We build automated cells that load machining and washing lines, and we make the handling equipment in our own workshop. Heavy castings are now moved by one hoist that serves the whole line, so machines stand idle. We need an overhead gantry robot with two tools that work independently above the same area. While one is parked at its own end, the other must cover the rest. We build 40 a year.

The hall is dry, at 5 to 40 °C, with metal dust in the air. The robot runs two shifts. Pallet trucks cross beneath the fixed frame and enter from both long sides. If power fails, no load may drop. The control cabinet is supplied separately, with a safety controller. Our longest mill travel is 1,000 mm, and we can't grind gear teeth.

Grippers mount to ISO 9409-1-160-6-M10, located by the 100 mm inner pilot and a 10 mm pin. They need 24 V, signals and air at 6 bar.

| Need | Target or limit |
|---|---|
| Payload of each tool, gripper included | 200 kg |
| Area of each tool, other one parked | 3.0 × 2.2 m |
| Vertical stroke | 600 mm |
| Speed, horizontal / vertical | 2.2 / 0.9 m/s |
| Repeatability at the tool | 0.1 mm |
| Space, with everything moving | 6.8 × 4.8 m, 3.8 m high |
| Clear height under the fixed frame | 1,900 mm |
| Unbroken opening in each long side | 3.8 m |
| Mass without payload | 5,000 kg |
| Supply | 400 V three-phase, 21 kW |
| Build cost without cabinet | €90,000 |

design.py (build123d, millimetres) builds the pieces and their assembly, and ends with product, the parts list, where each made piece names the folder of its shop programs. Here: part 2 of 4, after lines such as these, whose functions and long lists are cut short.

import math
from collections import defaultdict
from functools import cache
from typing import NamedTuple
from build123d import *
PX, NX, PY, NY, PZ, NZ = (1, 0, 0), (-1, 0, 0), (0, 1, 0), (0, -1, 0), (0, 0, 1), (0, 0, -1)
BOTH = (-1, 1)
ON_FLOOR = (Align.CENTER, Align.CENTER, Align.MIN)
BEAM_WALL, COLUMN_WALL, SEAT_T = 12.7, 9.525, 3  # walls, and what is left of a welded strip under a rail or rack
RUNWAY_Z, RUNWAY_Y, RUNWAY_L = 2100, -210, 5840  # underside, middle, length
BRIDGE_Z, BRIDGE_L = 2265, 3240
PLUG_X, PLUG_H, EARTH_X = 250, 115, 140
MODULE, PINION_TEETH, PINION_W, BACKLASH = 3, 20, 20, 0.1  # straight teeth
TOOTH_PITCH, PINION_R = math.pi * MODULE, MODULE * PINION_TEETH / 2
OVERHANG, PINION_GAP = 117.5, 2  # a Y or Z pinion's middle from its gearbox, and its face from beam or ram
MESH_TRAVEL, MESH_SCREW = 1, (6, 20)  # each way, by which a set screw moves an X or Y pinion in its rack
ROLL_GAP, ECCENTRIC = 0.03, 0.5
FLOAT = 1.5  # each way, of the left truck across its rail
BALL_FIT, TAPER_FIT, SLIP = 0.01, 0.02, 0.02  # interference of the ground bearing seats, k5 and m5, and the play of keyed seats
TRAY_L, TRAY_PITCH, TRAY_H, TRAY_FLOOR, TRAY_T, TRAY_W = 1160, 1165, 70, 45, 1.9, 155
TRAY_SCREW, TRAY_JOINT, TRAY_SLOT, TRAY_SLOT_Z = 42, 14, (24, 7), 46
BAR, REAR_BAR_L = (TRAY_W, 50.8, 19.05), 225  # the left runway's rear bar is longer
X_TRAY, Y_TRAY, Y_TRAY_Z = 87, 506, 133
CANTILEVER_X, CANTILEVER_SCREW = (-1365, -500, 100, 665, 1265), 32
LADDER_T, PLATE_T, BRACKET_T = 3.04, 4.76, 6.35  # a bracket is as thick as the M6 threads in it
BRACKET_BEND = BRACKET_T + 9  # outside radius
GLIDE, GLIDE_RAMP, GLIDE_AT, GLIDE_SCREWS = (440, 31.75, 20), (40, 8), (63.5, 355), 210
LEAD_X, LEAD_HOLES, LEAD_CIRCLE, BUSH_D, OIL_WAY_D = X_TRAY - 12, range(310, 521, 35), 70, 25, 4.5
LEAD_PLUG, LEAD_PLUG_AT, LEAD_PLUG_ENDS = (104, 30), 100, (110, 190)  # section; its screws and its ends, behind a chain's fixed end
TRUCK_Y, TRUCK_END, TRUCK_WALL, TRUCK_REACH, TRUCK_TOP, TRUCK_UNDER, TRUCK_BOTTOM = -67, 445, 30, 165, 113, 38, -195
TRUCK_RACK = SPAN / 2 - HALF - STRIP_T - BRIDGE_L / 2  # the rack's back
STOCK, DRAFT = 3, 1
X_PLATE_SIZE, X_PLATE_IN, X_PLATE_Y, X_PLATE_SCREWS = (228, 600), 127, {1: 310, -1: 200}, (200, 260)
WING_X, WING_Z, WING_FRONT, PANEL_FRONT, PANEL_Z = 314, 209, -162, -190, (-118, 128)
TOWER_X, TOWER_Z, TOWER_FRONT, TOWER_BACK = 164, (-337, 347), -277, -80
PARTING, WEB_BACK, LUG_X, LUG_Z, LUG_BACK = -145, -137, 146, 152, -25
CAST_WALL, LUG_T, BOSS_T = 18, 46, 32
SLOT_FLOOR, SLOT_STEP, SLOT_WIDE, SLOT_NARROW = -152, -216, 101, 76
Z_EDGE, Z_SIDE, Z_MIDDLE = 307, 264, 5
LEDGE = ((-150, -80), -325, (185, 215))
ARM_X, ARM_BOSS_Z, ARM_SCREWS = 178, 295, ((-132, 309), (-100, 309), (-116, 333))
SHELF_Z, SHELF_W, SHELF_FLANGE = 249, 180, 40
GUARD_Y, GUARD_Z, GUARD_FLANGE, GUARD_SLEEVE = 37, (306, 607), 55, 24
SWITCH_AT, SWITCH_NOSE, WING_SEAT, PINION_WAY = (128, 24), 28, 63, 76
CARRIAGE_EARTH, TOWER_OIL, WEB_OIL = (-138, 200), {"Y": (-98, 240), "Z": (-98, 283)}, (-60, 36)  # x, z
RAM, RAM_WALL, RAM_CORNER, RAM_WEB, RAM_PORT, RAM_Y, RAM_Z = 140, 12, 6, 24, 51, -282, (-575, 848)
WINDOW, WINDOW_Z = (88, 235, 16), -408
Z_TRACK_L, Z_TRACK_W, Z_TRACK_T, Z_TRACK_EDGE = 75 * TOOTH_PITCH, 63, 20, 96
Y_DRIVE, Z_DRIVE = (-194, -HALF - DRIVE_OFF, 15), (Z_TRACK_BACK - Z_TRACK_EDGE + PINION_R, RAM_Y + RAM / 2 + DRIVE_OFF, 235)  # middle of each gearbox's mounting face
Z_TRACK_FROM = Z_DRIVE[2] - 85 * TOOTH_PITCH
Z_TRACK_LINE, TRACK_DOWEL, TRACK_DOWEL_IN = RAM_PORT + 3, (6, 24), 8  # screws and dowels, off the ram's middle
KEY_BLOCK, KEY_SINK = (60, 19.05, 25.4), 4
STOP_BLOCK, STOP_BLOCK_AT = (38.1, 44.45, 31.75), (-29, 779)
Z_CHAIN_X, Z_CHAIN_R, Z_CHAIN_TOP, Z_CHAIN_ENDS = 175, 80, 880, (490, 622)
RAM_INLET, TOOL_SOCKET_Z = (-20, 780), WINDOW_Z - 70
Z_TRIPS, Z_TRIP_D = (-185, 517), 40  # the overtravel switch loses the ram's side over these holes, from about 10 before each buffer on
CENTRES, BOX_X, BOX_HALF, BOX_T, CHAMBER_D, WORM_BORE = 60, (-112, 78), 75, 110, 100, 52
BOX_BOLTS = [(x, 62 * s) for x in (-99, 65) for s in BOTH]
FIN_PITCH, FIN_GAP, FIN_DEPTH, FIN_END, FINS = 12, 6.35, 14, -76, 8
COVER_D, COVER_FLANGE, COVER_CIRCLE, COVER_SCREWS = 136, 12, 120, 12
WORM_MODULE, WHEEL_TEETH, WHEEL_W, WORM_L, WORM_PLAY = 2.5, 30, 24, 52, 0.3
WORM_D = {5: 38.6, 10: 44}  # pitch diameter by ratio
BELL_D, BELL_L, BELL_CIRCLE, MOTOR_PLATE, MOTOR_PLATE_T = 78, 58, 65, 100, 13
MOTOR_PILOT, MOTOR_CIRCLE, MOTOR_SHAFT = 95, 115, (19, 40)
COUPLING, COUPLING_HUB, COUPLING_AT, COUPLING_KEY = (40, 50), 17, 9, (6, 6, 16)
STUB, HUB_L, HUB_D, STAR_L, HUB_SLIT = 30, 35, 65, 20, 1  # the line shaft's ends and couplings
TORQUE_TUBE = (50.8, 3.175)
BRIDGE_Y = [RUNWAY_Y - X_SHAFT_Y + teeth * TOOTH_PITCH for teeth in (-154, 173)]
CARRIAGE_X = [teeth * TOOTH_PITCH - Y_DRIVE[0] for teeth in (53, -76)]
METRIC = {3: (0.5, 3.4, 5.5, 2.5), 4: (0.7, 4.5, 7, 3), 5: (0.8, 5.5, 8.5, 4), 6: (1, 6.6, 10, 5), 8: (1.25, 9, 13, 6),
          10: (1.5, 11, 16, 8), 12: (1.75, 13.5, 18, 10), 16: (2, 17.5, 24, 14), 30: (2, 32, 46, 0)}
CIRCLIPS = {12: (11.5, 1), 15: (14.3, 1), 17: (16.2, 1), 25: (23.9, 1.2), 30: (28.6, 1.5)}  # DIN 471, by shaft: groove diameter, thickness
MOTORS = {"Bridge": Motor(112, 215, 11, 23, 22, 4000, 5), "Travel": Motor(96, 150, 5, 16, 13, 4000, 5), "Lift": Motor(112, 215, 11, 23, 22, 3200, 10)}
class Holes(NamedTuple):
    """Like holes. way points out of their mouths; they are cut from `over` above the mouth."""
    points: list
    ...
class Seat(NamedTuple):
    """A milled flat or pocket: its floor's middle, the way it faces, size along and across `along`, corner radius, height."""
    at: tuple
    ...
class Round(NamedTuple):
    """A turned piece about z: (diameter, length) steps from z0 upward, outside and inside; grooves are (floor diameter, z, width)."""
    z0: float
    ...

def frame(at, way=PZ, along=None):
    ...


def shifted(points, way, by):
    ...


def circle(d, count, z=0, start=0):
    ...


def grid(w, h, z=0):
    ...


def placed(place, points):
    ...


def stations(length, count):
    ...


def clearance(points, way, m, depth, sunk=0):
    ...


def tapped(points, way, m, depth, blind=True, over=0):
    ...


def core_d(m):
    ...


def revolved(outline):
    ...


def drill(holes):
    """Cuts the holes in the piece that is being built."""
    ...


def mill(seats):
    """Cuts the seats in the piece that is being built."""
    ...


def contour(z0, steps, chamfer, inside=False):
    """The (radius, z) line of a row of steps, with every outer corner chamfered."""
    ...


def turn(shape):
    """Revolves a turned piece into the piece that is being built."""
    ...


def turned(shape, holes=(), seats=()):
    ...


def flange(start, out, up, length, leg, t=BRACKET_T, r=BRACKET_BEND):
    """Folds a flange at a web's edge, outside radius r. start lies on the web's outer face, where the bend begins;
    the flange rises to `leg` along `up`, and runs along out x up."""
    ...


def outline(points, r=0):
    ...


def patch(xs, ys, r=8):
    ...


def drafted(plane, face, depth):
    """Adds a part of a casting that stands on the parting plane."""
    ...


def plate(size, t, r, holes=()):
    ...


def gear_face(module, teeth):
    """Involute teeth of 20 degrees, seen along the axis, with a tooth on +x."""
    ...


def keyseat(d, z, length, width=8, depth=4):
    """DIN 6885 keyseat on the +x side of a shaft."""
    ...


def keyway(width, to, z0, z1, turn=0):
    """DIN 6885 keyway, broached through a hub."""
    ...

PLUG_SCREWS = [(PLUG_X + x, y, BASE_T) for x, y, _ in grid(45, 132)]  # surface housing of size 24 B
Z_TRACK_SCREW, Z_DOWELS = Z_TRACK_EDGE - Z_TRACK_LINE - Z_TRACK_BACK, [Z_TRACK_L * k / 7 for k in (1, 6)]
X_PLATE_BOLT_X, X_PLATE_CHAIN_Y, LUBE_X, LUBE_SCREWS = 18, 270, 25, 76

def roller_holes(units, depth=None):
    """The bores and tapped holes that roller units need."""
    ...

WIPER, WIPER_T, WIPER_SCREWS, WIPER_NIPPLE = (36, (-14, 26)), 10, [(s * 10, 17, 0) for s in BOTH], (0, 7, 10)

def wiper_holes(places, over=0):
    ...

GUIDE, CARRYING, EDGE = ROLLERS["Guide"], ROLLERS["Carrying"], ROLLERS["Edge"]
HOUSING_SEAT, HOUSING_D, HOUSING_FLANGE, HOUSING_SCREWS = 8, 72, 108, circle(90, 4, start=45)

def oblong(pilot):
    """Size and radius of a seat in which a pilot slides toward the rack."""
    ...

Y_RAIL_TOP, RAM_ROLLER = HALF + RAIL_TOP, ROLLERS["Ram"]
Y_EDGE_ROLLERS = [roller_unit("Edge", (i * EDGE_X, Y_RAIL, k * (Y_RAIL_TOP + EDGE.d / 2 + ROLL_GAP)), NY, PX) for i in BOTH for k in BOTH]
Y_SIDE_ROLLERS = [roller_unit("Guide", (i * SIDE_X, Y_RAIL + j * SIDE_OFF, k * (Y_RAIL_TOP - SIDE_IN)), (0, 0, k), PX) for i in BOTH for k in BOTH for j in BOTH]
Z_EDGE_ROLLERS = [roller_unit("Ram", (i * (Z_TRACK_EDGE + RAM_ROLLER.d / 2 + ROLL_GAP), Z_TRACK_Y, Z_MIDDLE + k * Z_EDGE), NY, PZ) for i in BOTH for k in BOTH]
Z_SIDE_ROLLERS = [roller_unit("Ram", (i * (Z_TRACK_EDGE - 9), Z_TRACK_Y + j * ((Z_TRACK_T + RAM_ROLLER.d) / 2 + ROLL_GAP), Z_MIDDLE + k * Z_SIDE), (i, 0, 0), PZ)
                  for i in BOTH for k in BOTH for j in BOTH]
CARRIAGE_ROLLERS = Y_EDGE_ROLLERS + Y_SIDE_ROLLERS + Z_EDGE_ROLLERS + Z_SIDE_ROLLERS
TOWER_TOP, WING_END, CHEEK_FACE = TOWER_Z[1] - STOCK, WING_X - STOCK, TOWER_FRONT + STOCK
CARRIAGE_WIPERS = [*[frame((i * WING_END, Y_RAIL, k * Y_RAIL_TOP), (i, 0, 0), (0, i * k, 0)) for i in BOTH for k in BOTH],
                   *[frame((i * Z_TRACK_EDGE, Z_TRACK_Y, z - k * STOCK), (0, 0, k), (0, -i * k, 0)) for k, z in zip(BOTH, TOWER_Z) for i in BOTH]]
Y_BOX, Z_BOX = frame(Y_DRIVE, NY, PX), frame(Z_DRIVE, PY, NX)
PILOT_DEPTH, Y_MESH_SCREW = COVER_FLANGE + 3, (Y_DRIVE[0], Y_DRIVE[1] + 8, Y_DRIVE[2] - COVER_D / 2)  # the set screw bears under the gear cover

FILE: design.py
POST_Y = RAM_Y - RAM / 2 + 2 * Z_CHAIN_R + 32
POST_SCREWS = [(x, POST_Y + 28, TOWER_TOP) for x in (132, 160)]
SWITCH_SCREWS = [(SWITCH_AT[0], CHEEK_FACE, SWITCH_AT[1] + s * 38) for s in BOTH]


def arm_screws(side):
    return [(side * ARM_X, y, z) for y, z in ARM_SCREWS]


def carriage_seats():
    seat = lambda units: sum((u[1].position for u in units), Vector()) / len(units)
    pairs = lambda units: [units[k:k + 2] for k in range(0, len(units), 2)]
    way = lambda u: tuple(round(v) for v in u[1].z_axis.direction)
    return [*[Seat(tuple(seat([u])), NY, PX, (EDGE.cap + 4, EDGE.cap + 4), 10, 5) for u in Y_EDGE_ROLLERS],
            *[Seat(tuple(seat(p)), way(p[0]), PX, (WING_SEAT, 3 * GUIDE.cap), 6, 5) for p in pairs(Y_SIDE_ROLLERS)],
            *[Seat(tuple(seat([u])), NY, PX, (RAM_ROLLER.cap + 4, RAM_ROLLER.cap + 4), 6, 5) for u in Z_EDGE_ROLLERS],
            *[Seat(tuple(seat(p)), way(p[0]), PZ, (RAM_ROLLER.cap + 4, 2 * RAM_ROLLER.cap + 11), 6, 6) for p in pairs(Z_SIDE_ROLLERS)],
            *[Seat(tuple((p * Pos(0, 6)).position), tuple(p.z_axis.direction), PY, (WIPER[0] + 6, 48), 6, 5) for p in CARRIAGE_WIPERS[:-2]],
            Seat((0, -178, TOWER_TOP), PZ, PX, (2 * ARM_X + 40, 230), 10, STOCK + 1),
            *[Seat((s * ARM_X, -113, 322), (s, 0, 0), PY, (90, 76), 10, 5) for s in BOTH],
            Seat((Y_DRIVE[0] - 18.75, *Y_DRIVE[1:]), NY, PX, (199.5, 2 * BOX_HALF + 24), 10, 34),
            Seat((Z_DRIVE[0] + 17, *Z_DRIVE[1:]), PY, PX, (BOX_X[1] - BOX_X[0] + 8, 2 * BOX_HALF + 8), 10, 4),
            Seat(placed(Y_BOX, [(0, 0, -PILOT_DEPTH)])[0], NY, PZ, *oblong(COVER_D), PILOT_DEPTH),
            Seat(placed(Z_BOX, [(0, 0, -PILOT_DEPTH)])[0], PY, PX, (COVER_D + 0.1,) * 2, COVER_D / 2 + 0.05, PILOT_DEPTH),  # the ram's weight and rollers close this mesh
            Seat((SWITCH_AT[0], CHEEK_FACE, SWITCH_AT[1]), NY, PX, (60, 100), 6, 4)]


FIXTURE_HOLES = Holes([(x, SLOT_FLOOR, z) for x in (-60, 60) for z in (-290, -190, -110, 130)], NY, 6.6, WEB_BACK - SLOT_FLOOR)  # hold the casting on the mill
SERVICE_HOLES = [Holes([(x, TOWER_BACK, z) for x, z in TOWER_OIL.values()], PY, OIL_WAY_D, BOSS_T), Holes([(WEB_OIL[0], WEB_BACK, WEB_OIL[1])], PY, OIL_WAY_D, WEB_BACK - SLOT_FLOOR),
                 tapped([(CARRIAGE_EARTH[0], TOWER_BACK, CARRIAGE_EARTH[1])], PY, 6, 12), tapped(shifted([Y_MESH_SCREW], NZ, 9), NZ, MESH_SCREW[0], 9, False, 2)]  # oil ways, earth lug and set screw


def carriage_holes():
    holes = [*roller_holes(CARRIAGE_ROLLERS), FIXTURE_HOLES, *SERVICE_HOLES, *wiper_holes(CARRIAGE_WIPERS), tapped(POST_SCREWS, PZ, 6, 12), tapped(SWITCH_SCREWS, NY, 6, 12)]
    for box in (Y_BOX, Z_BOX):
        way = tuple(box.z_axis.direction)
        holes += [Holes(placed(box, [(0, 0, -PILOT_DEPTH)]), way, PINION_WAY, BOSS_T + 1 - PILOT_DEPTH), tapped(placed(box, [(*p, 0) for p in BOX_BOLTS]), way, 8, 22)]
    return holes + [tapped(arm_screws(s), (s, 0, 0), 8, 16) for s in BOTH]


FRONT, REAR = Plane(origin=(0, PARTING, 0), x_dir=PX, z_dir=NY), Plane(origin=(0, PARTING, 0), x_dir=NX, z_dir=PY)


def room(xs, zs, mouth, floor):
    """A drafted pocket of the carriage with a rounded floor, from y = mouth to y = floor."""
    with BuildPart() as part:
        extrude(Plane.XZ.offset(-mouth) * patch(xs, zs, 12), amount=abs(floor - mouth), dir=(0, floor - mouth, 0), taper=DRAFT)
        fillet(part.edges().group_by(Axis.Y)[0 if floor < mouth else -1], 4)
    return part.part


@cache
def carriage_blank():
    """A cross: wings that reach back round the bridge beam, and a tower that reaches forward round the ram."""
    wings, tower = (-WING_X, WING_X), (-TOWER_X, TOWER_X)
    head = patch((-ARM_X - STOCK, ARM_X + STOCK), (ARM_BOSS_Z, TOWER_Z[1]))
    lug = [(LUG_X, WING_Z), (LUG_X, WING_Z - LUG_T), (WING_X - CAST_WALL, WING_Z - LUG_T), (WING_X - CAST_WALL, LUG_Z), (WING_X, LUG_Z), (WING_X, WING_Z)]
    with BuildPart() as part:
        drafted(FRONT, patch(wings, (-WING_Z, WING_Z)), PARTING - WING_FRONT)
        drafted(FRONT, patch(wings, PANEL_Z), PARTING - PANEL_FRONT)
        drafted(FRONT, patch((-WING_X, -LUG_X), (Y_DRIVE[2] - BOX_HALF - 4, Y_DRIVE[2] + BOX_HALF + 4)), PARTING - Y_DRIVE[1] + STOCK)
        drafted(FRONT, patch(tower, TOWER_Z), PARTING - TOWER_FRONT)
        drafted(FRONT, patch((LEDGE[0][0] - 3, LEDGE[0][1] + 1), (LEDGE[2][0] - 3, LEDGE[2][1] + 3), 10), PARTING - LEDGE[1])
        drafted(REAR, patch(wings, (-WING_Z, WING_Z)), WEB_BACK - PARTING)
        for k, end in zip(BOTH, TOWER_Z):
            drafted(REAR, patch(tower, (k * LUG_Z, end)), TOWER_BACK - PARTING)
            for i in BOTH:
                drafted(REAR, outline([(i * x, k * z) for x, z in lug], 5), LUG_BACK - PARTING)
        drafted(REAR, head, TOWER_BACK - PARTING)
        add([room((-LUG_X, LUG_X), (TOWER_Z[0] + CAST_WALL, -LUG_Z - CAST_WALL), TOWER_BACK, WEB_BACK),
             room((-WING_X, Y_DRIVE[0] + BOX_X[1]), (Y_DRIVE[2] - BOX_HALF - 10, Y_DRIVE[2] + BOX_HALF + 10), TOWER_FRONT, Y_DRIVE[1] - STOCK)], mode=Mode.SUBTRACT)
    return part.part


def tower_rooms():
    """What the ram's core takes out of the cheeks, and from in front of the Z gearbox"""
    wide, front, ends = TOWER_X - CAST_WALL, TOWER_FRONT + 22, (TOWER_Z[0] + 22, TOWER_Z[1] - 22)
    low, high = (Z_MIDDLE + k * (Z_SIDE - 36) for k in BOTH)
    return [*[room((-wide, wide), zs, SLOT_FLOOR, front) for zs in ((low, Y_DRIVE[2] - 100), (Y_DRIVE[2] + 100, high))],
            room((0, wide), (Y_DRIVE[2] - 100 + CAST_WALL, Y_DRIVE[2] + 100 - CAST_WALL), SLOT_FLOOR, front),
            *[room((BOSS_T + 4 - TOWER_X, TOWER_X - BOSS_T - 4), zs, SLOT_FLOOR, TOWER_FRONT + BOSS_T + 4) for zs in ((ends[0], low + 20), (high - 20, ends[1]))],
            room((-wide, wide), (LUG_Z + CAST_WALL, ends[1]), SLOT_FLOOR, TOWER_BACK - BOSS_T)]


def wing_rooms():
    """Cored from the rear, behind the panels and the Y gearbox"""
    far, zs = WING_X - CAST_WALL, (PANEL_Z[0] + CAST_WALL, PANEL_Z[1] - CAST_WALL)
    return [*[room((i * TOWER_X, i * far), zs, WEB_BACK, PANEL_FRONT + CAST_WALL) for i in BOTH],
            room((-far, -SLOT_WIDE - CAST_WALL), (Y_DRIVE[2] - 62, Y_DRIVE[2] + 62), WEB_BACK, Y_DRIVE[1] + BOSS_T)]


def ram_slot(front, z0, z1):
    """The cored slot in which the ram and its tracks run."""
    slope = math.tan(math.radians(DRAFT))
    half = [(SLOT_WIDE - slope * (SLOT_FLOOR - SLOT_STEP), SLOT_FLOOR), (SLOT_WIDE, SLOT_STEP), (SLOT_NARROW, SLOT_STEP), (SLOT_NARROW - slope * (SLOT_STEP - front), front)]
    with BuildPart() as part:
        extrude(Plane.XY.offset(z0) * outline([*half, *[(-x, y) for x, y in half[::-1]]]), amount=z1 - z0)
    return part.part


def make_carriage():
    with BuildPart() as part:
        add(carriage_blank())
        add([ram_slot(LEDGE[1], *TOWER_Z), *tower_rooms(), *wing_rooms()], mode=Mode.SUBTRACT)
        mill(carriage_seats())
        drill(carriage_holes())
    return part.part


SHELF_SCREWS = [(Y_TRAY + y, SHELF_Z - 28) for y in (-60, 20)]
GUARD_X, GUARD_SCREWS = ARM_X - GUARD_SLEEVE, [(GUARD_Y - 32, z) for z in (318, 346)]
ARM_OUTLINE = [(-146, 296), (40, 272), (Y_TRAY - 90, SHELF_Z - SHELF_FLANGE), (Y_TRAY + 40, SHELF_Z - SHELF_FLANGE), (Y_TRAY + 40, SHELF_Z - 1), (Y_TRAY - 70, SHELF_Z - 1), (Y_TRAY - 110, 290), (60, 366), (-146, 346)]
ARM_SLOTS = [(90 + 38 * k, 337 - 8.6 * k) for k in range(8)]
SHELF_CHAIN = 105
SHELF_HOLES = [tapped([(i * SHELF_CHAIN, Y_TRAY + j * TRAY_SCREW, SHELF_Z) for i in BOTH for j in BOTH], PZ, 6, BRACKET_T, False),
               *[tapped([(s * ARM_X, *p) for p in SHELF_SCREWS], (s, 0, 0), 6, BRACKET_T, False) for s in BOTH]]
JUNCTION_AT, JUNCTION_SCREWS = frame((-30, GUARD_Y, 470), PY, NX), grid(176, 70)
GUARD_HOLES = [*[tapped([(s * GUARD_X, *p) for p in GUARD_SCREWS], (s, 0, 0), 6, BRACKET_T, False) for s in BOTH], tapped(placed(JUNCTION_AT, JUNCTION_SCREWS), PY, 5, BRACKET_T, False)]


def make_chain_arm():
    """Lies in the carriage's y and z; the slots take cable ties."""
    with BuildPart() as part:
        with BuildSketch():
            add(outline(ARM_OUTLINE, 6))
            with Locations(*ARM_SLOTS):
                SlotOverall(24, 12, rotation=77, mode=Mode.SUBTRACT)
        extrude(amount=PLATE_T)
        drill([clearance([(*p, PLATE_T) for p in ARM_SCREWS], PZ, 8, PLATE_T), clearance([(*p, PLATE_T) for p in SHELF_SCREWS + GUARD_SCREWS], PZ, 6, PLATE_T)])
    return part.part


def make_chain_shelf():
    web = ARM_X - BRACKET_BEND
    with BuildPart() as part:
        extrude(Plane.XY.offset(SHELF_Z) * patch((-web, web), (Y_TRAY - SHELF_W / 2, Y_TRAY + SHELF_W / 2), 0), amount=-BRACKET_T)
        for s in BOTH:
            flange((s * web, Y_TRAY - s * SHELF_W / 2, SHELF_Z), (s, 0, 0), NZ, SHELF_W, SHELF_FLANGE)
        drill(SHELF_HOLES)
    return part.part


def make_guard_plate():
    web = GUARD_X - BRACKET_BEND
    with BuildPart() as part:
        extrude(Plane.XZ.offset(-GUARD_Y) * patch((-web, web), GUARD_Z, 0), amount=BRACKET_T)
        for s, z in zip(BOTH, GUARD_Z):
            flange((s * web, GUARD_Y, z), (s, 0, 0), NY, GUARD_Z[1] - GUARD_Z[0], GUARD_FLANGE)
        drill(GUARD_HOLES)
    return part.part


Z_CHAIN_SCREW = 25
POST_HOLES = [tapped([(Z_CHAIN_X + s * Z_CHAIN_SCREW, POST_Y, Z_CHAIN_ENDS[0]) for s in BOTH], NY, 6, BRACKET_T, False),
              clearance(shifted(POST_SCREWS, PZ, BRACKET_T), PZ, 6, BRACKET_T)]


def make_chain_post():
    t, x0, x1, top = BRACKET_T, 118, Z_CHAIN_X + 45, Z_CHAIN_ENDS[0] + 25
    with BuildPart() as part:
        with BuildSketch(Plane.XZ.offset(-POST_Y)):
            add(patch((x0, x1), (TOWER_TOP + BRACKET_BEND, top), 0))
            with Locations((Z_CHAIN_X, TOWER_TOP + 75)):
                RectangleRounded(44, 70, 6, mode=Mode.SUBTRACT)
        extrude(amount=-t)
        flange((x0, POST_Y, TOWER_TOP + BRACKET_BEND), NZ, PY, ARM_X - 4 - x0, 42)
        drill(POST_HOLES)
    return part.part


# ---------------------------------------------------------------- ram

FLANGE_T, FLANGE_D, FLANGE_FACE_D = 80, 228, 190
KEY_PLACES = [frame((x * RAM / 2, y * RAM / 2, RAM_Z[0] - KEY_SINK), PZ, (-y, x, 0)) * Pos(shift, 0) for x, y, shift in ((0, -1, 0), (-1, 0, 0), (1, 0, 0))]
KEY_SCREWS = [(s * 16, -KEY_BLOCK[1], 16) for s in BOTH]
KEY_HOLES = [clearance(KEY_SCREWS, NY, 8, KEY_BLOCK[1], 6)]
BLOCK_SCREWS = [(-STOP_BLOCK[0], s * 12, 11) for s in BOTH]
BLOCK_BUFFER = (-23, 0, 0)
BLOCK_HOLES = [clearance(BLOCK_SCREWS, NX, 8, STOP_BLOCK[0], 9), tapped([BLOCK_BUFFER], NZ, 8, 14)]
BLOCK_AT = Pos(-RAM / 2, STOP_BLOCK_AT[0], STOP_BLOCK_AT[1] - STOP_BLOCK[2] / 2)
BRACKET_SCREWS = [(41, -RAM / 2, z) for z in (622, 690)]
RISE_BUFFER = (92, 44)
TOOL_SOCKET_AT, TOOL_SOCKET_SCREWS = frame((0, RAM / 2 - RAM_WALL, TOOL_SOCKET_Z), NY, PX), [(s * 26, 0, 0) for s in BOTH]
RAM_HOLES = [tapped([(s * Z_TRACK_LINE, RAM / 2, Z_TRACK_FROM + Z_TRACK_L + z) for s in BOTH for z in stations(Z_TRACK_L, 2)], PY, 8, 16, False),
             Holes([(s * Z_TRACK_LINE, RAM / 2, Z_TRACK_FROM + k * Z_TRACK_L + z) for s in BOTH for k in (0, 1) for z in Z_DOWELS], PY, TRACK_DOWEL[0], TRACK_DOWEL_IN + 0.5, "ream", True),
             *[tapped(placed(p, shifted(KEY_SCREWS, PY, KEY_BLOCK[1])), tuple(-p.y_axis.direction), 8, RAM_WALL, False) for p in KEY_PLACES],
             tapped(placed(BLOCK_AT, shifted(BLOCK_SCREWS, PX, STOP_BLOCK[0])), NX, 8, 28, False), tapped(BRACKET_SCREWS, NY, 6, 12),
             tapped(grid(2 * RAM_PORT, 2 * RAM_PORT, RAM_Z[0]), NZ, 12, 32, False), Holes([(RAM / 2, *RAM_INLET)], PX, BUSH_D, RAM_WALL + 2),
             Holes([(RAM / 2, CHEEK_FACE - SWITCH_NOSE - RAM_Y, z) for z in Z_TRIPS], PX, Z_TRIP_D, RAM_WALL + 8),
             tapped(placed(TOOL_SOCKET_AT, shifted(TOOL_SOCKET_SCREWS, NZ, RAM_WALL)), PY, 5, RAM_WALL, False)]
RAM_WINDOW = Seat((0, -RAM / 2 + 26, WINDOW_Z), NY, PX, WINDOW[:2], WINDOW[2], 26)


def octagon(half, cut):
    return [p for a, b in ((1, 0), (0, 1), (-1, 0), (0, -1)) for p in ((a * half + b * (half - cut), b * half - a * (half - cut)), (a * half - b * (half - cut), b * half + a * (half - cut)))]


def ram_section():
    """An extrusion with an eight-sided bore and a screw port in each corner."""
    with BuildSketch() as section:
        add(outline(octagon(RAM / 2, RAM_CORNER)))
        add(outline(octagon(RAM / 2 - RAM_WALL, RAM_WEB)), mode=Mode.SUBTRACT)
        with GridLocations(2 * RAM_PORT, 2 * RAM_PORT, 2, 2):
            Circle(core_d(12) / 2, mode=Mode.SUBTRACT)
    return section.sketch


def make_ram():
    with BuildPart() as part:
        extrude(Plane.XY.offset(RAM_Z[0]) * ram_section(), amount=RAM_Z[1] - RAM_Z[0])
        mill([RAM_WINDOW])
        drill(RAM_HOLES)
    return part.part


# Tool face to ISO 9409-1-160-6-M10, without its outer pilot: inner pilot 100, six M10 and a pin hole 10 H7 on a circle of 160
FLANGE_OUTSIDE = [(FLANGE_FACE_D / 2 - 1, 0), (FLANGE_FACE_D / 2, 1), (FLANGE_FACE_D / 2, 20), (FLANGE_D / 2 - 8, 44), (FLANGE_D / 2, 44), (FLANGE_D / 2, FLANGE_T - 1), (FLANGE_D / 2 - 1, FLANGE_T)]
FLANGE_INSIDE = [(100, 10), (90, FLANGE_T - 10)]
FLANGE_BOLTS = grid(2 * RAM_PORT, 2 * RAM_PORT)
FLANGE_HOLES = [tapped(circle(160, 6), NZ, 10, 20), Holes(circle(160, 1, start=90), NZ, 10, 12, "ream", True), clearance(FLANGE_BOLTS, NZ, 12, FLANGE_T, 45),
                tapped([(s * RISE_BUFFER[0], RISE_BUFFER[1], FLANGE_T) for s in BOTH], PZ, 6, 12)]
FLANGE_SEATS = [Seat(tuple((p * Pos(0, 2 - KEY_BLOCK[1] / 2, FLANGE_T - RAM_Z[0])).position), PZ, tuple(p.x_axis.direction), (KEY_BLOCK[0] + 0.6, KEY_BLOCK[1] + 20), 4, KEY_SINK) for p in KEY_PLACES]


def make_tool_flange():
    with BuildPart() as part:
        add(revolved([*FLANGE_OUTSIDE, *contour(0, FLANGE_INSIDE, 1, True)[::-1]]))
        mill(FLANGE_SEATS)
        drill(FLANGE_HOLES)
    return part.part


def make_flange_key():
    with BuildPart() as part:
        Box(*KEY_BLOCK, align=(Align.CENTER, Align.MAX, Align.MIN))
        drill(KEY_HOLES)
    return part.part


def make_stop_block():
    with BuildPart() as part:
        Box(*STOP_BLOCK, align=(Align.MAX, Align.CENTER, Align.MIN))
        drill(BLOCK_HOLES)
    return part.part


BRACKET_X, BRACKET_Z = (27, 233), (602, 792)
BRACKET_HOLES = [tapped([(Z_CHAIN_X + s * Z_CHAIN_SCREW, -RAM / 2, Z_CHAIN_ENDS[1]) for s in BOTH], PY, 6, BRACKET_T, False)]


def make_chain_bracket():
    t, (x0, x1), (z0, z1) = BRACKET_T, BRACKET_X, BRACKET_Z
    with BuildPart() as part:
        with BuildSketch(Plane.XZ.offset(RAM / 2)):
            add(outline([(x0, z0), (x1, z0), (x1, z1), (170, z1), (x0, 712)]))
            for window in ([(92, 652), (150, 652), (150, 762), (92, 728)], [(168, 652), (214, 652), (214, 774), (168, 774)]):
                add(outline(window, 5), mode=Mode.SUBTRACT)
        extrude(amount=t)
        flange((x1, -RAM / 2 - t, z0), PX, PY, z1 - z0, 45)
        drill([clearance(shifted(BRACKET_SCREWS, NY, t), NY, 6, t), *BRACKET_HOLES])
    return part.part


# ---------------------------------------------------------------- worm gearbox

MID = BOX_T / 2
WORM_AT = frame((-CENTRES, 0, MID), PY, PX)  # z along the worm, x toward the wheel
OUT_BEARING, WORM_BEARING, PINION_BEARING = (45, 75, 20), (25, WORM_BORE, 15), (30, 55, 13)  # 32009, 7205, 6006
SPIGOT, SPIGOT_D, HOLLOW_OUT, WHEEL_BORE = 7, 54, COVER_FLANGE + 1, 48
SHIM_T, SEAL_RING_T = 0.5, 1  # the shims are chosen at assembly, for the bearings' preload
WORM_SHOULDER = BOX_HALF - SPIGOT - SHIM_T - WORM_BEARING[2]
COVER_POINTS, BELL_POINTS, MOTOR_POINTS = shifted(circle(COVER_CIRCLE, COVER_SCREWS, start=15), PX, ECCENTRIC), circle(BELL_CIRCLE, 4, start=45), circle(MOTOR_CIRCLE, 4, start=45)
FIN_Y = [(k - (FINS - 1) / 2) * FIN_PITCH for k in range(FINS)]
COVER_PLACES = {way: frame((0, 0, z), way, PY) for z, way in ((0, NZ), (BOX_T, PZ))}
# Four oil ports, by the way they face: the uppermost takes the breather, the lowest drains, and one at the side gives the level.
PORTS, PORT_FACE = {PY: ((25, BOX_HALF, MID), 36), NY: ((0, -BOX_HALF, MID), 28), PX: ((BOX_X[1] - 1, 0, MID), 30), NX: ((BOX_X[0] + FIN_DEPTH, 0, MID), 14)}, 18
PORT_SEATS = [Seat(PORTS[way][0], way, PZ, (PORT_FACE, PORT_FACE), PORT_FACE / 2, over) for way, over in ((PX, 1), (NX, FIN_DEPTH))]
HOUSING_HOLES = [Holes([(0, ECCENTRIC, BOX_T)], PZ, CHAMBER_D, BOX_T, "bore", sink=CHAMBER_D + 2), Holes([(0, ECCENTRIC, 0)], NZ, CHAMBER_D, 1.5, "mouth", sink=CHAMBER_D + 2),
                 Holes([(-CENTRES, BOX_HALF, MID)], PY, WORM_BORE, 2 * BOX_HALF - SPIGOT + 1, "bore"),
                 *[Holes([(-CENTRES, s * BOX_HALF, MID)], (0, s, 0), SPIGOT_D, SPIGOT + 0.2, "bore", True, sink=SPIGOT_D + 2) for s in BOTH],
                 Holes([(*p, BOX_T) for p in BOX_BOLTS], PZ, 10, BOX_T, recess=(15, 8.6)),  # wide, as the housing shifts when the covers are turned
                 *[tapped(placed(place, COVER_POINTS), way, 5, 11) for way, place in COVER_PLACES.items()],
                 *[tapped(placed(WORM_AT, shifted(BELL_POINTS, PZ, s * BOX_HALF)), (0, s, 0), 6, 12) for s in BOTH],
                 *[tapped([at], way, 10, depth, False) for way, (at, depth) in PORTS.items()]]
FIN_SEATS = [*[Seat((BOX_X[0] + FIN_DEPTH, y, MID), NX, PZ, (BOX_T + 20, FIN_GAP), FIN_GAP / 2, FIN_DEPTH) for y in FIN_Y],
             *[Seat(((BOX_X[0] - 10 + FIN_END) / 2, y, BOX_T - FIN_DEPTH), PZ, PX, (FIN_END - BOX_X[0] + 10, FIN_GAP), FIN_GAP / 2, FIN_DEPTH) for y in FIN_Y]]
COVER = Round(0, [(COVER_D, COVER_FLANGE)])
COVER_SPIGOT = Round(-OUT_BEARING[2], [(CHAMBER_D - 0.03, OUT_BEARING[2] + 1)], grooves=[(96, -11, 3.3)])
COVER_BORES = [(OUT_BEARING[1], OUT_BEARING[2] + SHIM_T), (65, COVER_FLANGE - SHIM_T)]
COVER_HOLES = [clearance(shifted(COVER_POINTS, PZ, COVER_FLANGE), PZ, 5, COVER_FLANGE, 5.2)]
WORM_CAP = Round(-SPIGOT, [(SPIGOT_D - 0.03, SPIGOT), (BELL_D, 8)], [(44, SPIGOT), (0, 8)], [(SPIGOT_D - 3, -4.6, 2.15)])
WORM_CAP_HOLES = [clearance(shifted(BELL_POINTS, PZ, 8), PZ, 6, 8)]
BELL = Round(-SPIGOT, [(SPIGOT_D - 0.03, SPIGOT), (BELL_D, BELL_L), (49.97, 4)], [(44, 3), (40, 12), (44, BELL_L - 4)], WORM_CAP.grooves)
BELL_HOLES = [clearance(shifted(BELL_POINTS, PZ, BELL_L), PZ, 6, BELL_L)]
CLAMP_SCREWS = [(-5, 14, z) for z in (8, COUPLING[1] - 8)]  # across the slits of the coupling's hubs
BELL_WINDOWS = [Seat((-8, y, COUPLING_AT + z), NX, PZ, (9, 9), 4.5, BELL_D / 2 - 8) for _, y, z in CLAMP_SCREWS]  # in line with those screws
WORM_KEY = keyseat(MOTOR_SHAFT[0], BOX_HALF + COUPLING_AT + 10, COUPLING_KEY[2], COUPLING_KEY[0], 3.5)
MOTOR_PLATE_HOLES = [Holes([(0, 0, MOTOR_PLATE_T)], PZ, 50, MOTOR_PLATE_T, "bore"), Holes([(0, 0, MOTOR_PLATE_T)], PZ, MOTOR_PILOT, 3, "bore", True),
                     clearance(shifted(BELL_POINTS, PZ, MOTOR_PLATE_T), PZ, 6, MOTOR_PLATE_T, 9.2), tapped(shifted(MOTOR_POINTS, PZ, MOTOR_PLATE_T), PZ, 8, MOTOR_PLATE_T, False)]
WHEEL_FROM, WHEEL_TO = MID - WHEEL_W / 2, BOX_T - OUT_BEARING[2]
OUT_SEAT, NECK = (OUT_BEARING[0] + TAPER_FIT, HOLLOW_OUT + OUT_BEARING[2]), (36, 30)  # the neck takes the overhung pinion's bending
HOLLOW = Round(-HOLLOW_OUT, [OUT_SEAT, (56, WHEEL_FROM - OUT_BEARING[2]), (WHEEL_BORE - 0.03, WHEEL_TO - WHEEL_FROM), OUT_SEAT],
               [NECK, (STUB, BOX_T + 2 * HOLLOW_OUT - NECK[1] - 21), (39, 21)])
WHEEL_KEY = keyseat(WHEEL_BORE, (WHEEL_FROM + WHEEL_TO) / 2, 36, 14, 5.5)
STUB_D, STUB_KEYWAY = STUB - SLIP, STUB / 2 + 3.3
PINION_D = 2 * (PINION_R + MODULE)
PINION_END = BOX_T + HOLLOW_OUT - HOLLOW.inner[2][1] - 1
PINION = Round(-OVERHANG - PINION_W / 2, [(PINION_D, PINION_W), (44, OVERHANG - PINION_W / 2 - HOLLOW_OUT), (NECK[0] - SLIP, NECK[1] - 1),
                                          (STUB_D, PINION_END + HOLLOW_OUT - NECK[1] + 1)])
SHAFT_KEY, HUB_KEY_L = keyseat(STUB, MID - 3, 63), 28
HUB_GRIP, SHELL_L, SHELL_AT = HUB_L - 1, HUB_L - 0.5, (0, HUB_L + STAR_L + 0.5)
SHELL_SCREWS = [(-10, s * 23, SHELL_L / 2) for s in BOTH]
THROUGH = Round(-HOLLOW_OUT - HUB_GRIP, [(STUB_D, BOX_T + 2 * HOLLOW_OUT + 2 * HUB_GRIP)])
THROUGH_KEYS = [SHAFT_KEY, *[keyseat(STUB, MID + s * (MID + HOLLOW_OUT + HUB_GRIP / 2), HUB_KEY_L) for s in BOTH]]
WASHER = Round(0, [(38, 5)], [(11, 5)])

# The X pinion and its housing: z inward from the housing's seat on the truck
X_PINION_AT = HOUSING_SEAT - (TRUCK_RACK - FLOAT - 1 - PINION_W / 2)  # 1 clear of the hold-down strip at the end of the float
X_BEARING_AT = (X_PINION_AT + PINION_W / 2 + 4, 28)
SPACER_L = X_BEARING_AT[1] - X_BEARING_AT[0] - PINION_BEARING[2]
SPACER = Round(0, [(38, SPACER_L)], [(STUB + 0.2, SPACER_L)])
PINION_HOUSING = Round(X_BEARING_AT[0], [(HOUSING_D - 0.03, -X_BEARING_AT[0]), (HOUSING_FLANGE, 12), (70, X_BEARING_AT[1] + 1)],
                       [PINION_BEARING[1:], (48, SPACER_L - 0.2), (PINION_BEARING[1], PINION_BEARING[2] + 0.2)])
PINION_HOUSING_HOLES = [Holes(shifted(HOUSING_SCREWS, PZ, 12), PZ, 8 + 2 * MESH_TRAVEL, 12)]
X_CLIP_AT = X_BEARING_AT[1] + PINION_BEARING[2]
X_HUB_AT = X_CLIP_AT + 5
X_PINION = Round(X_PINION_AT - PINION_W / 2, [(PINION_D, PINION_W), (38, 4), (STUB + BALL_FIT, X_HUB_AT - X_BEARING_AT[0]), (STUB_D, HUB_GRIP)],
                 grooves=[(CIRCLIPS[STUB][0], X_CLIP_AT, CIRCLIPS[STUB][1] + 0.1)])
X_PINION_KEY = keyseat(STUB, X_HUB_AT + HUB_GRIP / 2, HUB_KEY_L)
TUBE_STUB = Round(0, [(STUB_D, HUB_GRIP + 4), (TORQUE_TUBE[0], 8), (TORQUE_TUBE[0] - 2 * TORQUE_TUBE[1] - 0.15, 20)])

TUBE_FROM, X_TUBE_AT = TUBE_STUB.outer[0][1] + TUBE_STUB.outer[1][1], MID + HOLLOW_OUT + HUB_L + STAR_L + 1
TORQUE_TUBE_L = BRIDGE_L / 2 + HOUSING_SEAT - X_HUB_AT - HUB_L - STAR_L - 1 - X_TUBE_AT - 2 * TUBE_FROM


def end_holes(shape, ends=(1,)):
    """M10 in the ends of a turned piece."""
    return [tapped([(0, 0, shape.z0 + (s > 0) * sum(l for _, l in shape.outer))], (0, 0, s), 10, 22) for s in ends]


def make_gear_housing():
    with BuildPart() as part:
        extrude(patch(BOX_X, (-BOX_HALF, BOX_HALF), 0), amount=BOX_T)
        mill(FIN_SEATS + PORT_SEATS)
        drill(HOUSING_HOLES)
    return part.part


def make_gear_cover():
    """Spigot and screws stand ECCENTRIC off the bearing: from this middle setting, both covers are turned on by a screw or two to take the backlash out of the worm."""
    with BuildPart() as part:
        turn(COVER)
        with Locations((ECCENTRIC, 0, 0)):
            add(turned(COVER_SPIGOT))
        add(revolved([(0, COVER_SPIGOT.z0), *contour(COVER_SPIGOT.z0, COVER_BORES, COVER.chamfer, True), (0, COVER_FLANGE)]), mode=Mode.SUBTRACT)
        drill(COVER_HOLES)
    return part.part


def make_worm_cap():
    return turned(WORM_CAP, WORM_CAP_HOLES)


def make_motor_bell():
    return turned(BELL, BELL_HOLES, BELL_WINDOWS)


def make_motor_plate():
    """Motor face: spigot 95, four M8 on a circle of 115."""
    return plate((MOTOR_PLATE, MOTOR_PLATE), MOTOR_PLATE_T, 6, MOTOR_PLATE_HOLES)


def lead_angle(ratio):
    return math.degrees(math.asin(WHEEL_TEETH / ratio * WORM_MODULE / WORM_D[ratio]))


def worm_thread(ratio):
    """Starts, lead, root and tip radius, flank slope, and the groove's width at the root."""
    starts, lean = WHEEL_TEETH // ratio, math.cos(math.radians(lead_angle(ratio)))
    pitch, slope, r = math.pi * WORM_MODULE / lean, math.tan(math.radians(20)) / lean, WORM_D[ratio] / 2
    return starts, starts * pitch, r - 1.25 * WORM_MODULE, r + WORM_MODULE, slope, pitch / 2 + WORM_PLAY - 2.5 * WORM_MODULE * slope


def worm_shape(ratio):
    neck, journal = (31, WORM_SHOULDER - WORM_L / 2), (WORM_BEARING[0] + BALL_FIT, WORM_BEARING[2])
    return Round(-WORM_SHOULDER - journal[1], [journal, neck, (2 * worm_thread(ratio)[3], WORM_L), neck, journal, (22, 16.5), (MOTOR_SHAFT[0], 20)])


def worm(ratio):
    """A right-handed worm; at z = 0 a groove faces +x. It is bought with its wheel, since no machine here grinds a thread or hobs a throat"""
    starts, lead, root, tip, slope, floor = worm_thread(ratio)
    half = lambda r: (floor / 2 + (r - root) * slope) / lead * 2 * math.pi
    at = lambda r, a: (r * math.cos(a), r * math.sin(a))
    flank, step = [root + (tip - root) * k / 6 for k in range(7)], 2 * math.pi / starts
    with BuildSketch() as section:
        with BuildLine():
            for a in (k * step for k in range(starts)):
                for s in BOTH:
                    Spline(*[at(r, a + s * half(r)) for r in flank])
                ThreePointArc(at(root, a - half(root)), at(root, a), at(root, a + half(root)))
                ThreePointArc(at(tip, a + half(tip)), at(tip, a + step / 2), at(tip, a + step - half(tip)))
        make_face()
    shape, twist = worm_shape(ratio), 360 * WORM_L / lead
    thread = Solid.extrude_linear_with_rotation(Pos(0, 0, -WORM_L / 2) * Rot(0, 0, -twist / 2) * section.sketch.face(), (0, 0, -WORM_L / 2), (0, 0, WORM_L), twist)
    with BuildPart() as part:
        turn(shape)
        Cylinder(tip + 1, WORM_L, mode=Mode.SUBTRACT)
        add(thread)
        mill([WORM_KEY])
    return part.part


def wheel_flank(ratio, w, side):
    """One flank of the wheel's tooth as (radius, angle) from root to tip: what the worm's thread leaves in the plane w off the middle."""
    _, lead, root, tip, slope, floor = worm_thread(ratio)
    pitch_r, clear = ratio * lead / 2 / math.pi, WORM_MODULE / 4
    throat = lambda r: CENTRES - math.sqrt(r ** 2 - w ** 2)
    low, high = throat(tip + clear), min(throat(root + clear), CENTRES - root - clear + WORM_MODULE / 2)

    def limit(r, a):
        off = CENTRES - r * math.cos(a)
        groove = lead * math.atan2(-w, off) / 2 / math.pi + side * ((floor - WORM_PLAY) / 2 + (math.hypot(off, w) - root) * slope)
        return (r * math.sin(a) - groove) / pitch_r - a
    radii = [low + (high - low) * f for f in (0, 0.06, 0.2, 0.4, 0.6, 0.8, 1)]
    return [(r, side * max(side * limit(r, math.acos(low / r) * k / 40) for k in range(-40, 41))) for r in radii]


def wheel_section(ratio, w):
    at, step = lambda r, a: (r * math.cos(a), r * math.sin(a)), 2 * math.pi / WHEEL_TEETH
    behind, ahead = (wheel_flank(ratio, w, side) for side in (1, -1))
    with BuildSketch(Plane.XY.offset(MID + w)) as section:
        with BuildLine():
            for a in (k * step for k in range(WHEEL_TEETH)):
                for flank in (behind, ahead):
                    add(Edge.make_spline([at(r, a + b) for r, b in flank], parameters=[float(k) for k in range(len(flank))]))
                for (r, b), (_, c), more in ((behind[-1], ahead[-1], 0), (ahead[0], behind[0], step)):
                    ThreePointArc(at(r, a + b), at(r, a + (b + c + more) / 2), at(r, a + c + more))
        make_face()
    return section.sketch


def wheel(ratio):
    """A throated wheel, which touches the worm along lines: 290 MPa under ram and payload, of the 520 that its bronze bears."""
    length = WHEEL_TO - WHEEL_FROM
    with BuildPart() as part:
        loft([wheel_section(ratio, WHEEL_W * (k / 6 - 0.5)) for k in range(7)])
        turn(Round(WHEEL_FROM, [(64, length - 3), (57, 3)], chamfer=0))
        add(revolved([(0, WHEEL_FROM), *contour(WHEEL_FROM, [(WHEEL_BORE, length)], 0.3, True), (0, WHEEL_TO)]), mode=Mode.SUBTRACT)
        keyway(14, WHEEL_BORE / 2 + 3.8, WHEEL_FROM, WHEEL_TO, 180)
    return part.part


HOLLOW_KEY = WHEEL_KEY._replace(at=(-WHEEL_KEY.at[0], *WHEEL_KEY.at[1:]), way=NX)


def make_hollow_shaft():
    with BuildPart() as part:
        turn(HOLLOW)
        mill([HOLLOW_KEY])
        keyway(8, STUB_KEYWAY, HOLLOW.z0, BOX_T + HOLLOW_OUT)
    return part.part


def pinion(shape, key, holes=()):
    """Its flanks stay as hobbed and hardened, not ground"""
    with BuildPart() as part:
        extrude(Plane.XY.offset(shape.z0) * gear_face(MODULE, PINION_TEETH), amount=PINION_W, dir=PZ)
        turn(shape._replace(outer=[(shape.outer[1][0], PINION_W), *shape.outer[1:]]))
        mill([key])
        drill(holes)
    return part.part


def make_pinion_shaft():
    return pinion(PINION, SHAFT_KEY, end_holes(PINION))


def make_truck_pinion():
    return pinion(X_PINION, X_PINION_KEY)


def make_through_shaft():
    """The couplings' hubs hold it in the hollow shaft."""
    return turned(THROUGH, seats=THROUGH_KEYS)


def make_shaft_washer():
    return turned(WASHER)


def make_bearing_spacer():
    """Stands between the inner rings; it is 0.2 longer than the housing's shoulder."""
    return turned(SPACER)


def make_pinion_housing():
    return turned(PINION_HOUSING, PINION_HOUSING_HOLES)


def make_tube_stub():
    return turned(TUBE_STUB)


def make_torque_tube():
    with BuildPart() as part:
        with BuildSketch():
            Circle(TORQUE_TUBE[0] / 2)
            Circle(TORQUE_TUBE[0] / 2 - TORQUE_TUBE[1], mode=Mode.SUBTRACT)
        extrude(amount=TORQUE_TUBE_L)
    return part.part


# ---------------------------------------------------------------- junction box and its board

JUNCTION, JUNCTION_WALL, JUNCTION_BOSS = (160, 100, 50), 3, 10
BOARD, BOARD_T, BOARD_R, BOARD_SCREWS = (84, 50), 1.6, 3, grid(76, 42)
LID_SCREWS = grid(146, 86, JUNCTION[2])
GLANDS = [(x, -JUNCTION[1] / 2, 28) for x in (-22, 0, 22)]


def make_distribution_board():
    return plate(BOARD, BOARD_T, BOARD_R, [Holes(shifted(BOARD_SCREWS, PZ, BOARD_T), PZ, 3.2, BOARD_T)])


JUNCTION_HOLES = [tapped(shifted(BOARD_SCREWS, PZ, JUNCTION_BOSS), PZ, 3, 6), tapped(LID_SCREWS, PZ, 4, 12)]


def make_junction_box():
    with BuildPart() as part:
        add(plate(JUNCTION[:2], JUNCTION[2], 6))
        add(plate((JUNCTION[0] + 30, JUNCTION[1] - 14), 4, 6))
        add(Pos(0, 0, JUNCTION_WALL) * plate([v - 2 * JUNCTION_WALL for v in JUNCTION[:2]], JUNCTION[2], 3), mode=Mode.SUBTRACT)
        with Locations(*BOARD_SCREWS):
            Cylinder(3.5, JUNCTION_BOSS, align=ON_FLOOR)
        with Locations(*shifted(LID_SCREWS, NZ, JUNCTION[2])):
            Cylinder(5, JUNCTION[2], align=ON_FLOOR)
        drill([*JUNCTION_HOLES, clearance(shifted(JUNCTION_SCREWS, PZ, 4), PZ, 5, 4), Holes(GLANDS, NY, 12, JUNCTION_WALL)])
    return part.part


def make_junction_lid():
    return plate(JUNCTION[:2], 4, 6, [clearance(shifted(LID_SCREWS, PZ, 4 - JUNCTION[2]), PZ, 4, 4)])


# ---------------------------------------------------------------- bought parts

def hexagon(across, z0, z1, mode=Mode.ADD):
    with BuildSketch(Plane.XY.offset(z0)) as face:
        RegularPolygon(across / 2, 6, major_radius=False)
    extrude(face.sketch, amount=z1 - z0, mode=mode)


def screw(standard, m, length):
    """ISO 4762 cap, ISO 7380 button or ISO 4017 hexagon."""
    r, (_, _, head, key) = m / 2, METRIC[m]
    shank = [(0, -length), (r - 0.6, -length), (r, 0.6 - length)]
    top, side = {"ISO4762": (m, [(r, 0), (head / 2, 0), (head / 2, m)]), "ISO4017": (0, [(r, 0)]),
                 "ISO7380": (0.55 * m, [(r, 0), (0.875 * m, 0), (0.875 * m, 0.1 * m), (0.45 * m, 0.55 * m)])}[standard]
    with BuildPart() as part:
        add(revolved([*shank, *side, (0, top)]))
        if standard == "ISO4017":
            hexagon(head, 0, 0.625 * m)
        else:
            hexagon(key if standard == "ISO4762" else METRIC[{5: 4, 6: 5, 8: 6}[m]][3], top - 0.45 * m, top, Mode.SUBTRACT)
    return part.part


def set_screw(m, length):
    """ISO 4026."""
    with BuildPart() as part:
        turn(Round(-length, [(m, length)]))
        hexagon(m / 2, -0.6 * m, 0, Mode.SUBTRACT)
    return part.part


def diamond_pin():
    """Its relieved end locates across the track to 0.03 either way, and leaves 0.15 either way along it."""
    (d, length), end, land = TRACK_DOWEL, TRACK_DOWEL_IN + 0.5, 0.5
    with BuildPart() as part:
        turn(Round(0, [(d - 0.06, end), (d, length - end)]))
        for s in BOTH:
            extrude(outline([(s * x, y * d / 2) for x, y in ((land, 1), (d / 3, 0), (land, -1), (d, -1), (d, 1))]), amount=end, mode=Mode.SUBTRACT)
    return part.part


def nut(m, height):
    with BuildPart() as part:
        hexagon(METRIC[m][2], 0, height)
        drill([Holes([(0, 0, height)], PZ, m, height)])
    return part.part


def ring(bore, d, width, z0=0, chamfer=0.3):
    return turned(Round(z0, [(d, width)], [(bore, width)], chamfer=chamfer))


def bearing(size, inner):
    r, big, w = size[0] / 2, size[1] / 2, size[2]
    r1, r2 = r + 0.42 * (big - r), big - 0.34 * (big - r)
    if inner:
        return revolved([(r, 0), (r1, 0), (r1, w / 4), (r2 + 1, w / 4), (r2 + 1, 3 * w / 4), (r1, 3 * w / 4), (r1, w), (r, w)])
    return revolved([(r2, 0), (big, 0), (big, w), (r2, w), (r2, 3 * w / 4 + 0.02), (r2 + 1.02, 3 * w / 4 + 0.02), (r2 + 1.02, w / 4 - 0.02), (r2, w / 4 - 0.02)])


def circlip(shaft):
    groove, t = CIRCLIPS[shaft]
    with BuildPart() as part:
        Cylinder(shaft / 2 + 2.5, t, align=ON_FLOOR)
        Cylinder(groove / 2, t, align=ON_FLOOR, mode=Mode.SUBTRACT)
        Box(shaft, 2, t, align=(Align.MIN, Align.CENTER, Align.MIN), mode=Mode.SUBTRACT)
    return part.part


def motor_coupling():
    d, length = COUPLING
    with BuildPart() as part:
        turn(Round(0, [(d, COUPLING_HUB), (d - 1, length - 2 * COUPLING_HUB), (d, COUPLING_HUB)], [(MOTOR_SHAFT[0], length)]))
        keyway(COUPLING_KEY[0], MOTOR_SHAFT[0] / 2 + 2.8, 0, length)
        for z in (0, length - COUPLING_HUB):
            keyway(2, d, z, z + COUPLING_HUB, 90)
        drill([Holes(CLAMP_SCREWS, NX, 5.5, 5, recess=(9, 0.01), over=d / 2), tapped(shifted(CLAMP_SCREWS, PX, 6), NX, 5, d / 2, False)])
    return part.part


def shaft_coupling():
    length = 2 * HUB_L + STAR_L
    with BuildPart() as part:
        turn(Round(0, [(HUB_D, HUB_L), (HUB_D - 1, STAR_L), (HUB_D, HUB_L)], [(STUB, HUB_L), (STUB - 6, STAR_L), (STUB, HUB_L)]))
        keyway(8, STUB_KEYWAY, 0, HUB_L)
        with Locations(*[(HUB_SLIT / 2, 0, z) for z in (0, length - HUB_L)]):
            Box(HUB_D, HUB_D, HUB_L, align=(Align.MAX, Align.CENTER, Align.MIN), mode=Mode.SUBTRACT)
        drill([tapped(SHELL_THREADS, NX, 8, HUB_D / 2, False)])
    return part.part


SHELL_THREADS = [(HUB_SLIT / 2, y, at + z) for at in SHELL_AT for _, y, z in SHELL_SCREWS]


def coupling_shell():
    with BuildPart() as part:
        turn(Round(0, [(HUB_D, SHELL_L)], [(STUB, SHELL_L)]))
        with Locations((-HUB_SLIT / 2, 0, 0)):
            Box(HUB_D, HUB_D, SHELL_L, align=(Align.MIN, Align.CENTER, Align.MIN), mode=Mode.SUBTRACT)
        drill([clearance(shifted(SHELL_SCREWS, NX, 25), NX, 8, 35, 25)])
    return part.part


def breather():
    with BuildPart() as part:
        turn(Round(-8, [(10, 8), (14, 22), (17, 6)]))
        hexagon(14, 15, 21)
    return part.part


def oil_nipple():
    with BuildPart() as part:
        turn(Round(-5, [(6, 5), (6.8, 4)], [(2, 7), (4.5, 2)], chamfer=0.3))
        hexagon(7, 0, 2.5)
        drill([Holes([(0, 0, 4)], PZ, 2, 9)])
    return part.part


def lead_plug():
    """Plug and socket, locked together, on a foot; its screws lie on x = 0, and the chain toward +x."""
    (w, h), (near, far) = LEAD_PLUG, [LEAD_PLUG_AT - x for x in LEAD_PLUG_ENDS]
    with BuildPart() as part:
        extrude(patch((far, -near), (-w / 2, w / 2), 4), amount=4)
        extrude(patch((far, near), (-w / 2, w / 2), 4), amount=h)
        drill([clearance([(0, s * TRAY_SCREW, 4) for s in BOTH], PZ, 6, 4)])
    return part.part


def parallel_key(width, height, length):
    with BuildPart() as part:
        with BuildSketch():
            SlotOverall(length, width)
        extrude(amount=height)
    return part.part


def o_ring(bore, cord):
    with BuildPart() as part:
        Torus((bore + cord) / 2, cord / 2)
    return part.part


def gland():
    """M12 cable gland."""
    with BuildPart() as part:
        add(revolved([(0, -8), (6, -8), (6, 5.5), (8.35, 5.5), (8.35, 16.5), (6, 22), (0, 22)]))
        hexagon(15, 0, 3.5)
        drill([Holes([(0, 0, 22)], PZ, 6.6, 30)])
    return part.part


def cable_bush():
    """A rubber sleeve with a flange on z = 0, and a lip behind the wall."""
    r, wall = BUSH_D / 2, BEAM_WALL + 0.2
    return revolved([(r - 2, 2), (r + 2, 2), (r + 2, 0), (r, 0), (r, -wall), (r + 0.6, -wall), (r - 1, -wall - 3), (r - 2, -wall - 3)])


LUG_END = (17, 0, 3)


def earth_lug():
    """A crimped ring terminal; the wire leaves along x."""
    with BuildPart() as part:
        Cylinder(5.5, 1, align=ON_FLOOR)
        extrude(patch((0, LUG_END[0]), (-3, 3), 0), amount=1)
        with Locations(frame(LUG_END, NX)):
            Cylinder(LUG_END[2] - 0.2, 7, align=ON_FLOOR)
        drill([Holes([(0, 0, 1)], PZ, 6.5, 1)])
    return part.part


def buffer(d, length, m, stud):
    """A ribbed elastomer buffer on a threaded stud."""
    ribs = [(d * (0.9 if k % 2 else 1), length / 5) for k in range(5)]
    return turned(Round(-stud, [(m, stud), *ribs], chamfer=0.6))


def motor(kind):
    """The stator, with flange, brake and encoder cap; z from its face toward the cap."""
    width, length = MOTORS[kind][:2]
    with BuildPart() as part:
        add(plate((MOTOR_PLATE, MOTOR_PLATE), 10, 6))
        extrude(Plane.XY.offset(10) * outline(octagon(width / 2, 4)), amount=length - 10)
        for a in (45, 135, 225, 315):
            with Locations(Rot(0, 0, a) * Pos(MOTOR_CIRCLE / 2 - 8, 0, 10)):
                Box(40, 17, length, align=(Align.MIN, Align.CENTER, Align.MIN), mode=Mode.SUBTRACT)
        turn(Round(length, [(64, 22)], chamfer=3))
        turn(Round(-2.8, [(MOTOR_PILOT - 0.02, 2.8)]))
        with Locations((width / 2 - 22, 0, length)):
            Box(20, 28, 26, align=(Align.MIN, Align.CENTER, Align.MIN))  # socket of the hybrid cable
        add(revolved([(0, -3), (12.53, -3), (12.53, 19.97), (width * 0.3 + 0.4, 19.97), (width * 0.3 + 0.4, length - 44.97), (12.53, length - 44.97), (12.53, length - 19), (0, length - 19)]), mode=Mode.SUBTRACT)
        drill([clearance(shifted(MOTOR_POINTS, PZ, 10), PZ, 8, 10)])
    return part.part


def rotor(kind):
    width, length = MOTORS[kind][:2]
    with BuildPart() as part:
        turn(Round(-MOTOR_SHAFT[1], [MOTOR_SHAFT, (25, 20), (width * 0.6, length - 65), (25, 25)]))
        with Locations(frame((WORM_KEY.at[0], 0, -MOTOR_SHAFT[1] / 2), PX, PZ)):
            add(parallel_key(*COUPLING_KEY[:2], 32))
    return part.part


def lubricator():
    with BuildPart() as part:
        add(plate((44, LUBE_SCREWS + 16), 5, 8, [clearance([(0, s * LUBE_SCREWS / 2, 5) for s in BOTH], PZ, 6, 5)]))
        turn(Round(5, [(26, 22), (56, 20), (50, 60), (52, 12)], chamfer=2))
    return part.part


def limit_switch():
    with BuildPart() as part:
        add(plate((52, 92), 6, 4, [clearance([(0, z - SWITCH_AT[1], 6) for _, _, z in SWITCH_SCREWS], PZ, 6, 6)]))
        add(plate((52, 58), 68, 4))
        with Locations(frame((-26, 0, SWITCH_NOSE), NX)):
            Cylinder(9, 28, align=ON_FLOOR)
    return part.part


def base_connector():
    with BuildPart() as part:
        add(plate((57, 144), 5, 5, [clearance([(x - PLUG_X, y, 5) for x, y, _ in PLUG_SCREWS], PZ, 5, 5)]))
        add(plate((57, 120), 56, 6))
        add(Pos(0, 0, 56) * plate((43, 120), PLUG_H - 56, 10))
    return part.part


def tool_socket():
    with BuildPart() as part:
        add(plate((64, 40), 4, 4, [clearance(shifted(TOOL_SOCKET_SCREWS, PZ, 4), PZ, 5, 4)]))
        add(plate((40, 40), 32, 4))
    return part.part


# Energy chains lie in their own x (along) and z (up), with the fixed end's screws at the origin.
CHAIN_H, CHAIN_PITCH, CHAIN_BAND, CHAIN_WALL, CHAIN_PIN, CHAIN_END, CHAIN_W, Z_CHAIN_W = 32, 56, 8, 1.5, 10, 24, 147, 90  # a gliding chain has 4 of play in its tray


def chain_path(moves):
    """The chain's middle line as (x, z, heading) at each millimetre, from straights (length, 0) and bends (radius, angle)."""
    x, z, heading = CHAIN_END, CHAIN_H / 2, 0
    path = [(x, z, heading)]
    for size, angle in moves:
        length = size * math.radians(abs(angle)) if angle else size
        count = max(round(length), 1)
        for _ in range(count):
            a = math.radians(heading + angle / count / 2)
            x, z, heading = x + length / count * math.cos(a), z + length / count * math.sin(a), heading + angle / count
            path.append((x, z, heading))
    return path


def gliding_path(loop, r, end, height, last, glides):
    """Out to the loop, over it, down onto the lower run if there is room, and up to the moving end's screws at (end, height), after `last` on their shelf."""
    fall, rise, ease = 27, 12, 250
    cos, sin = (lambda a: math.cos(math.radians(a))), (lambda a: math.sin(math.radians(a)))
    level = CHAIN_H + 1 if glides else height
    down = (r * (1 + cos(fall)) - ease * (1 - cos(fall)) - level) / sin(fall)
    up = (height - level - 2 * ease * (1 - cos(rise))) / sin(rise)
    ramp = [(ease, -rise), (up, 0), (ease, rise)] if glides else []
    flat = loop - (r + ease) * sin(fall) - down * cos(fall) - glides * (2 * ease * sin(rise) + up * cos(rise)) - last - end - CHAIN_END
    return chain_path([(loop - CHAIN_END, 0), (r, 180 + fall), (down, 0), (ease, -fall), (flat, 0), *ramp, (last, 0)])


X_TRAY_FLOOR, Y_TRAY_FLOOR, Y_CHAIN_FIXED = BAR[2] + TRAY_T, Y_TRAY_Z + TRAY_T, CANTILEVER_X[2]
X_CHAIN_HAND, Y_CHAIN_WAY = (1, -1), (-1, 1)  # by bridge: the runway that feeds it, and the way its Y chain loops
CHAIN_R, X_LOOPS, Y_LOOPS = 120, (1080, 2590), (665, 630)
X_GLIDES = {1: (-GLIDE_AT[1], GLIDE_AT[1] - TRAY_PITCH, -GLIDE_AT[1] - TRAY_PITCH), -1: (GLIDE_AT[1],)}  # by runway, as far back as its chain comes down
X_PATHS = [gliding_path(X_LOOPS[n], CHAIN_R, BRIDGE_Y[n] + TRUCK_Y + X_PLATE_Y[X_CHAIN_HAND[n]] + X_PLATE_CHAIN_Y - RUNWAY_Y, TRUCK_TOP + BRACKET_T - X_TRAY_FLOOR, 45, n == 0) for n in (0, 1)]
Y_PATHS = [gliding_path(Y_LOOPS[n], CHAIN_R, Y_CHAIN_WAY[n] * (CARRIAGE_X[n] - Y_CHAIN_FIXED) + SHELF_CHAIN, SHELF_Z - Y_TRAY_FLOOR, ARM_X - SHELF_CHAIN + 10, True) for n in (0, 1)]
Z_PATH = chain_path([(Z_CHAIN_TOP - Z_CHAIN_ENDS[0] - CHAIN_END, 0), (Z_CHAIN_R, 180), (Z_CHAIN_TOP - Z_CHAIN_ENDS[1] - CHAIN_END, 0)])
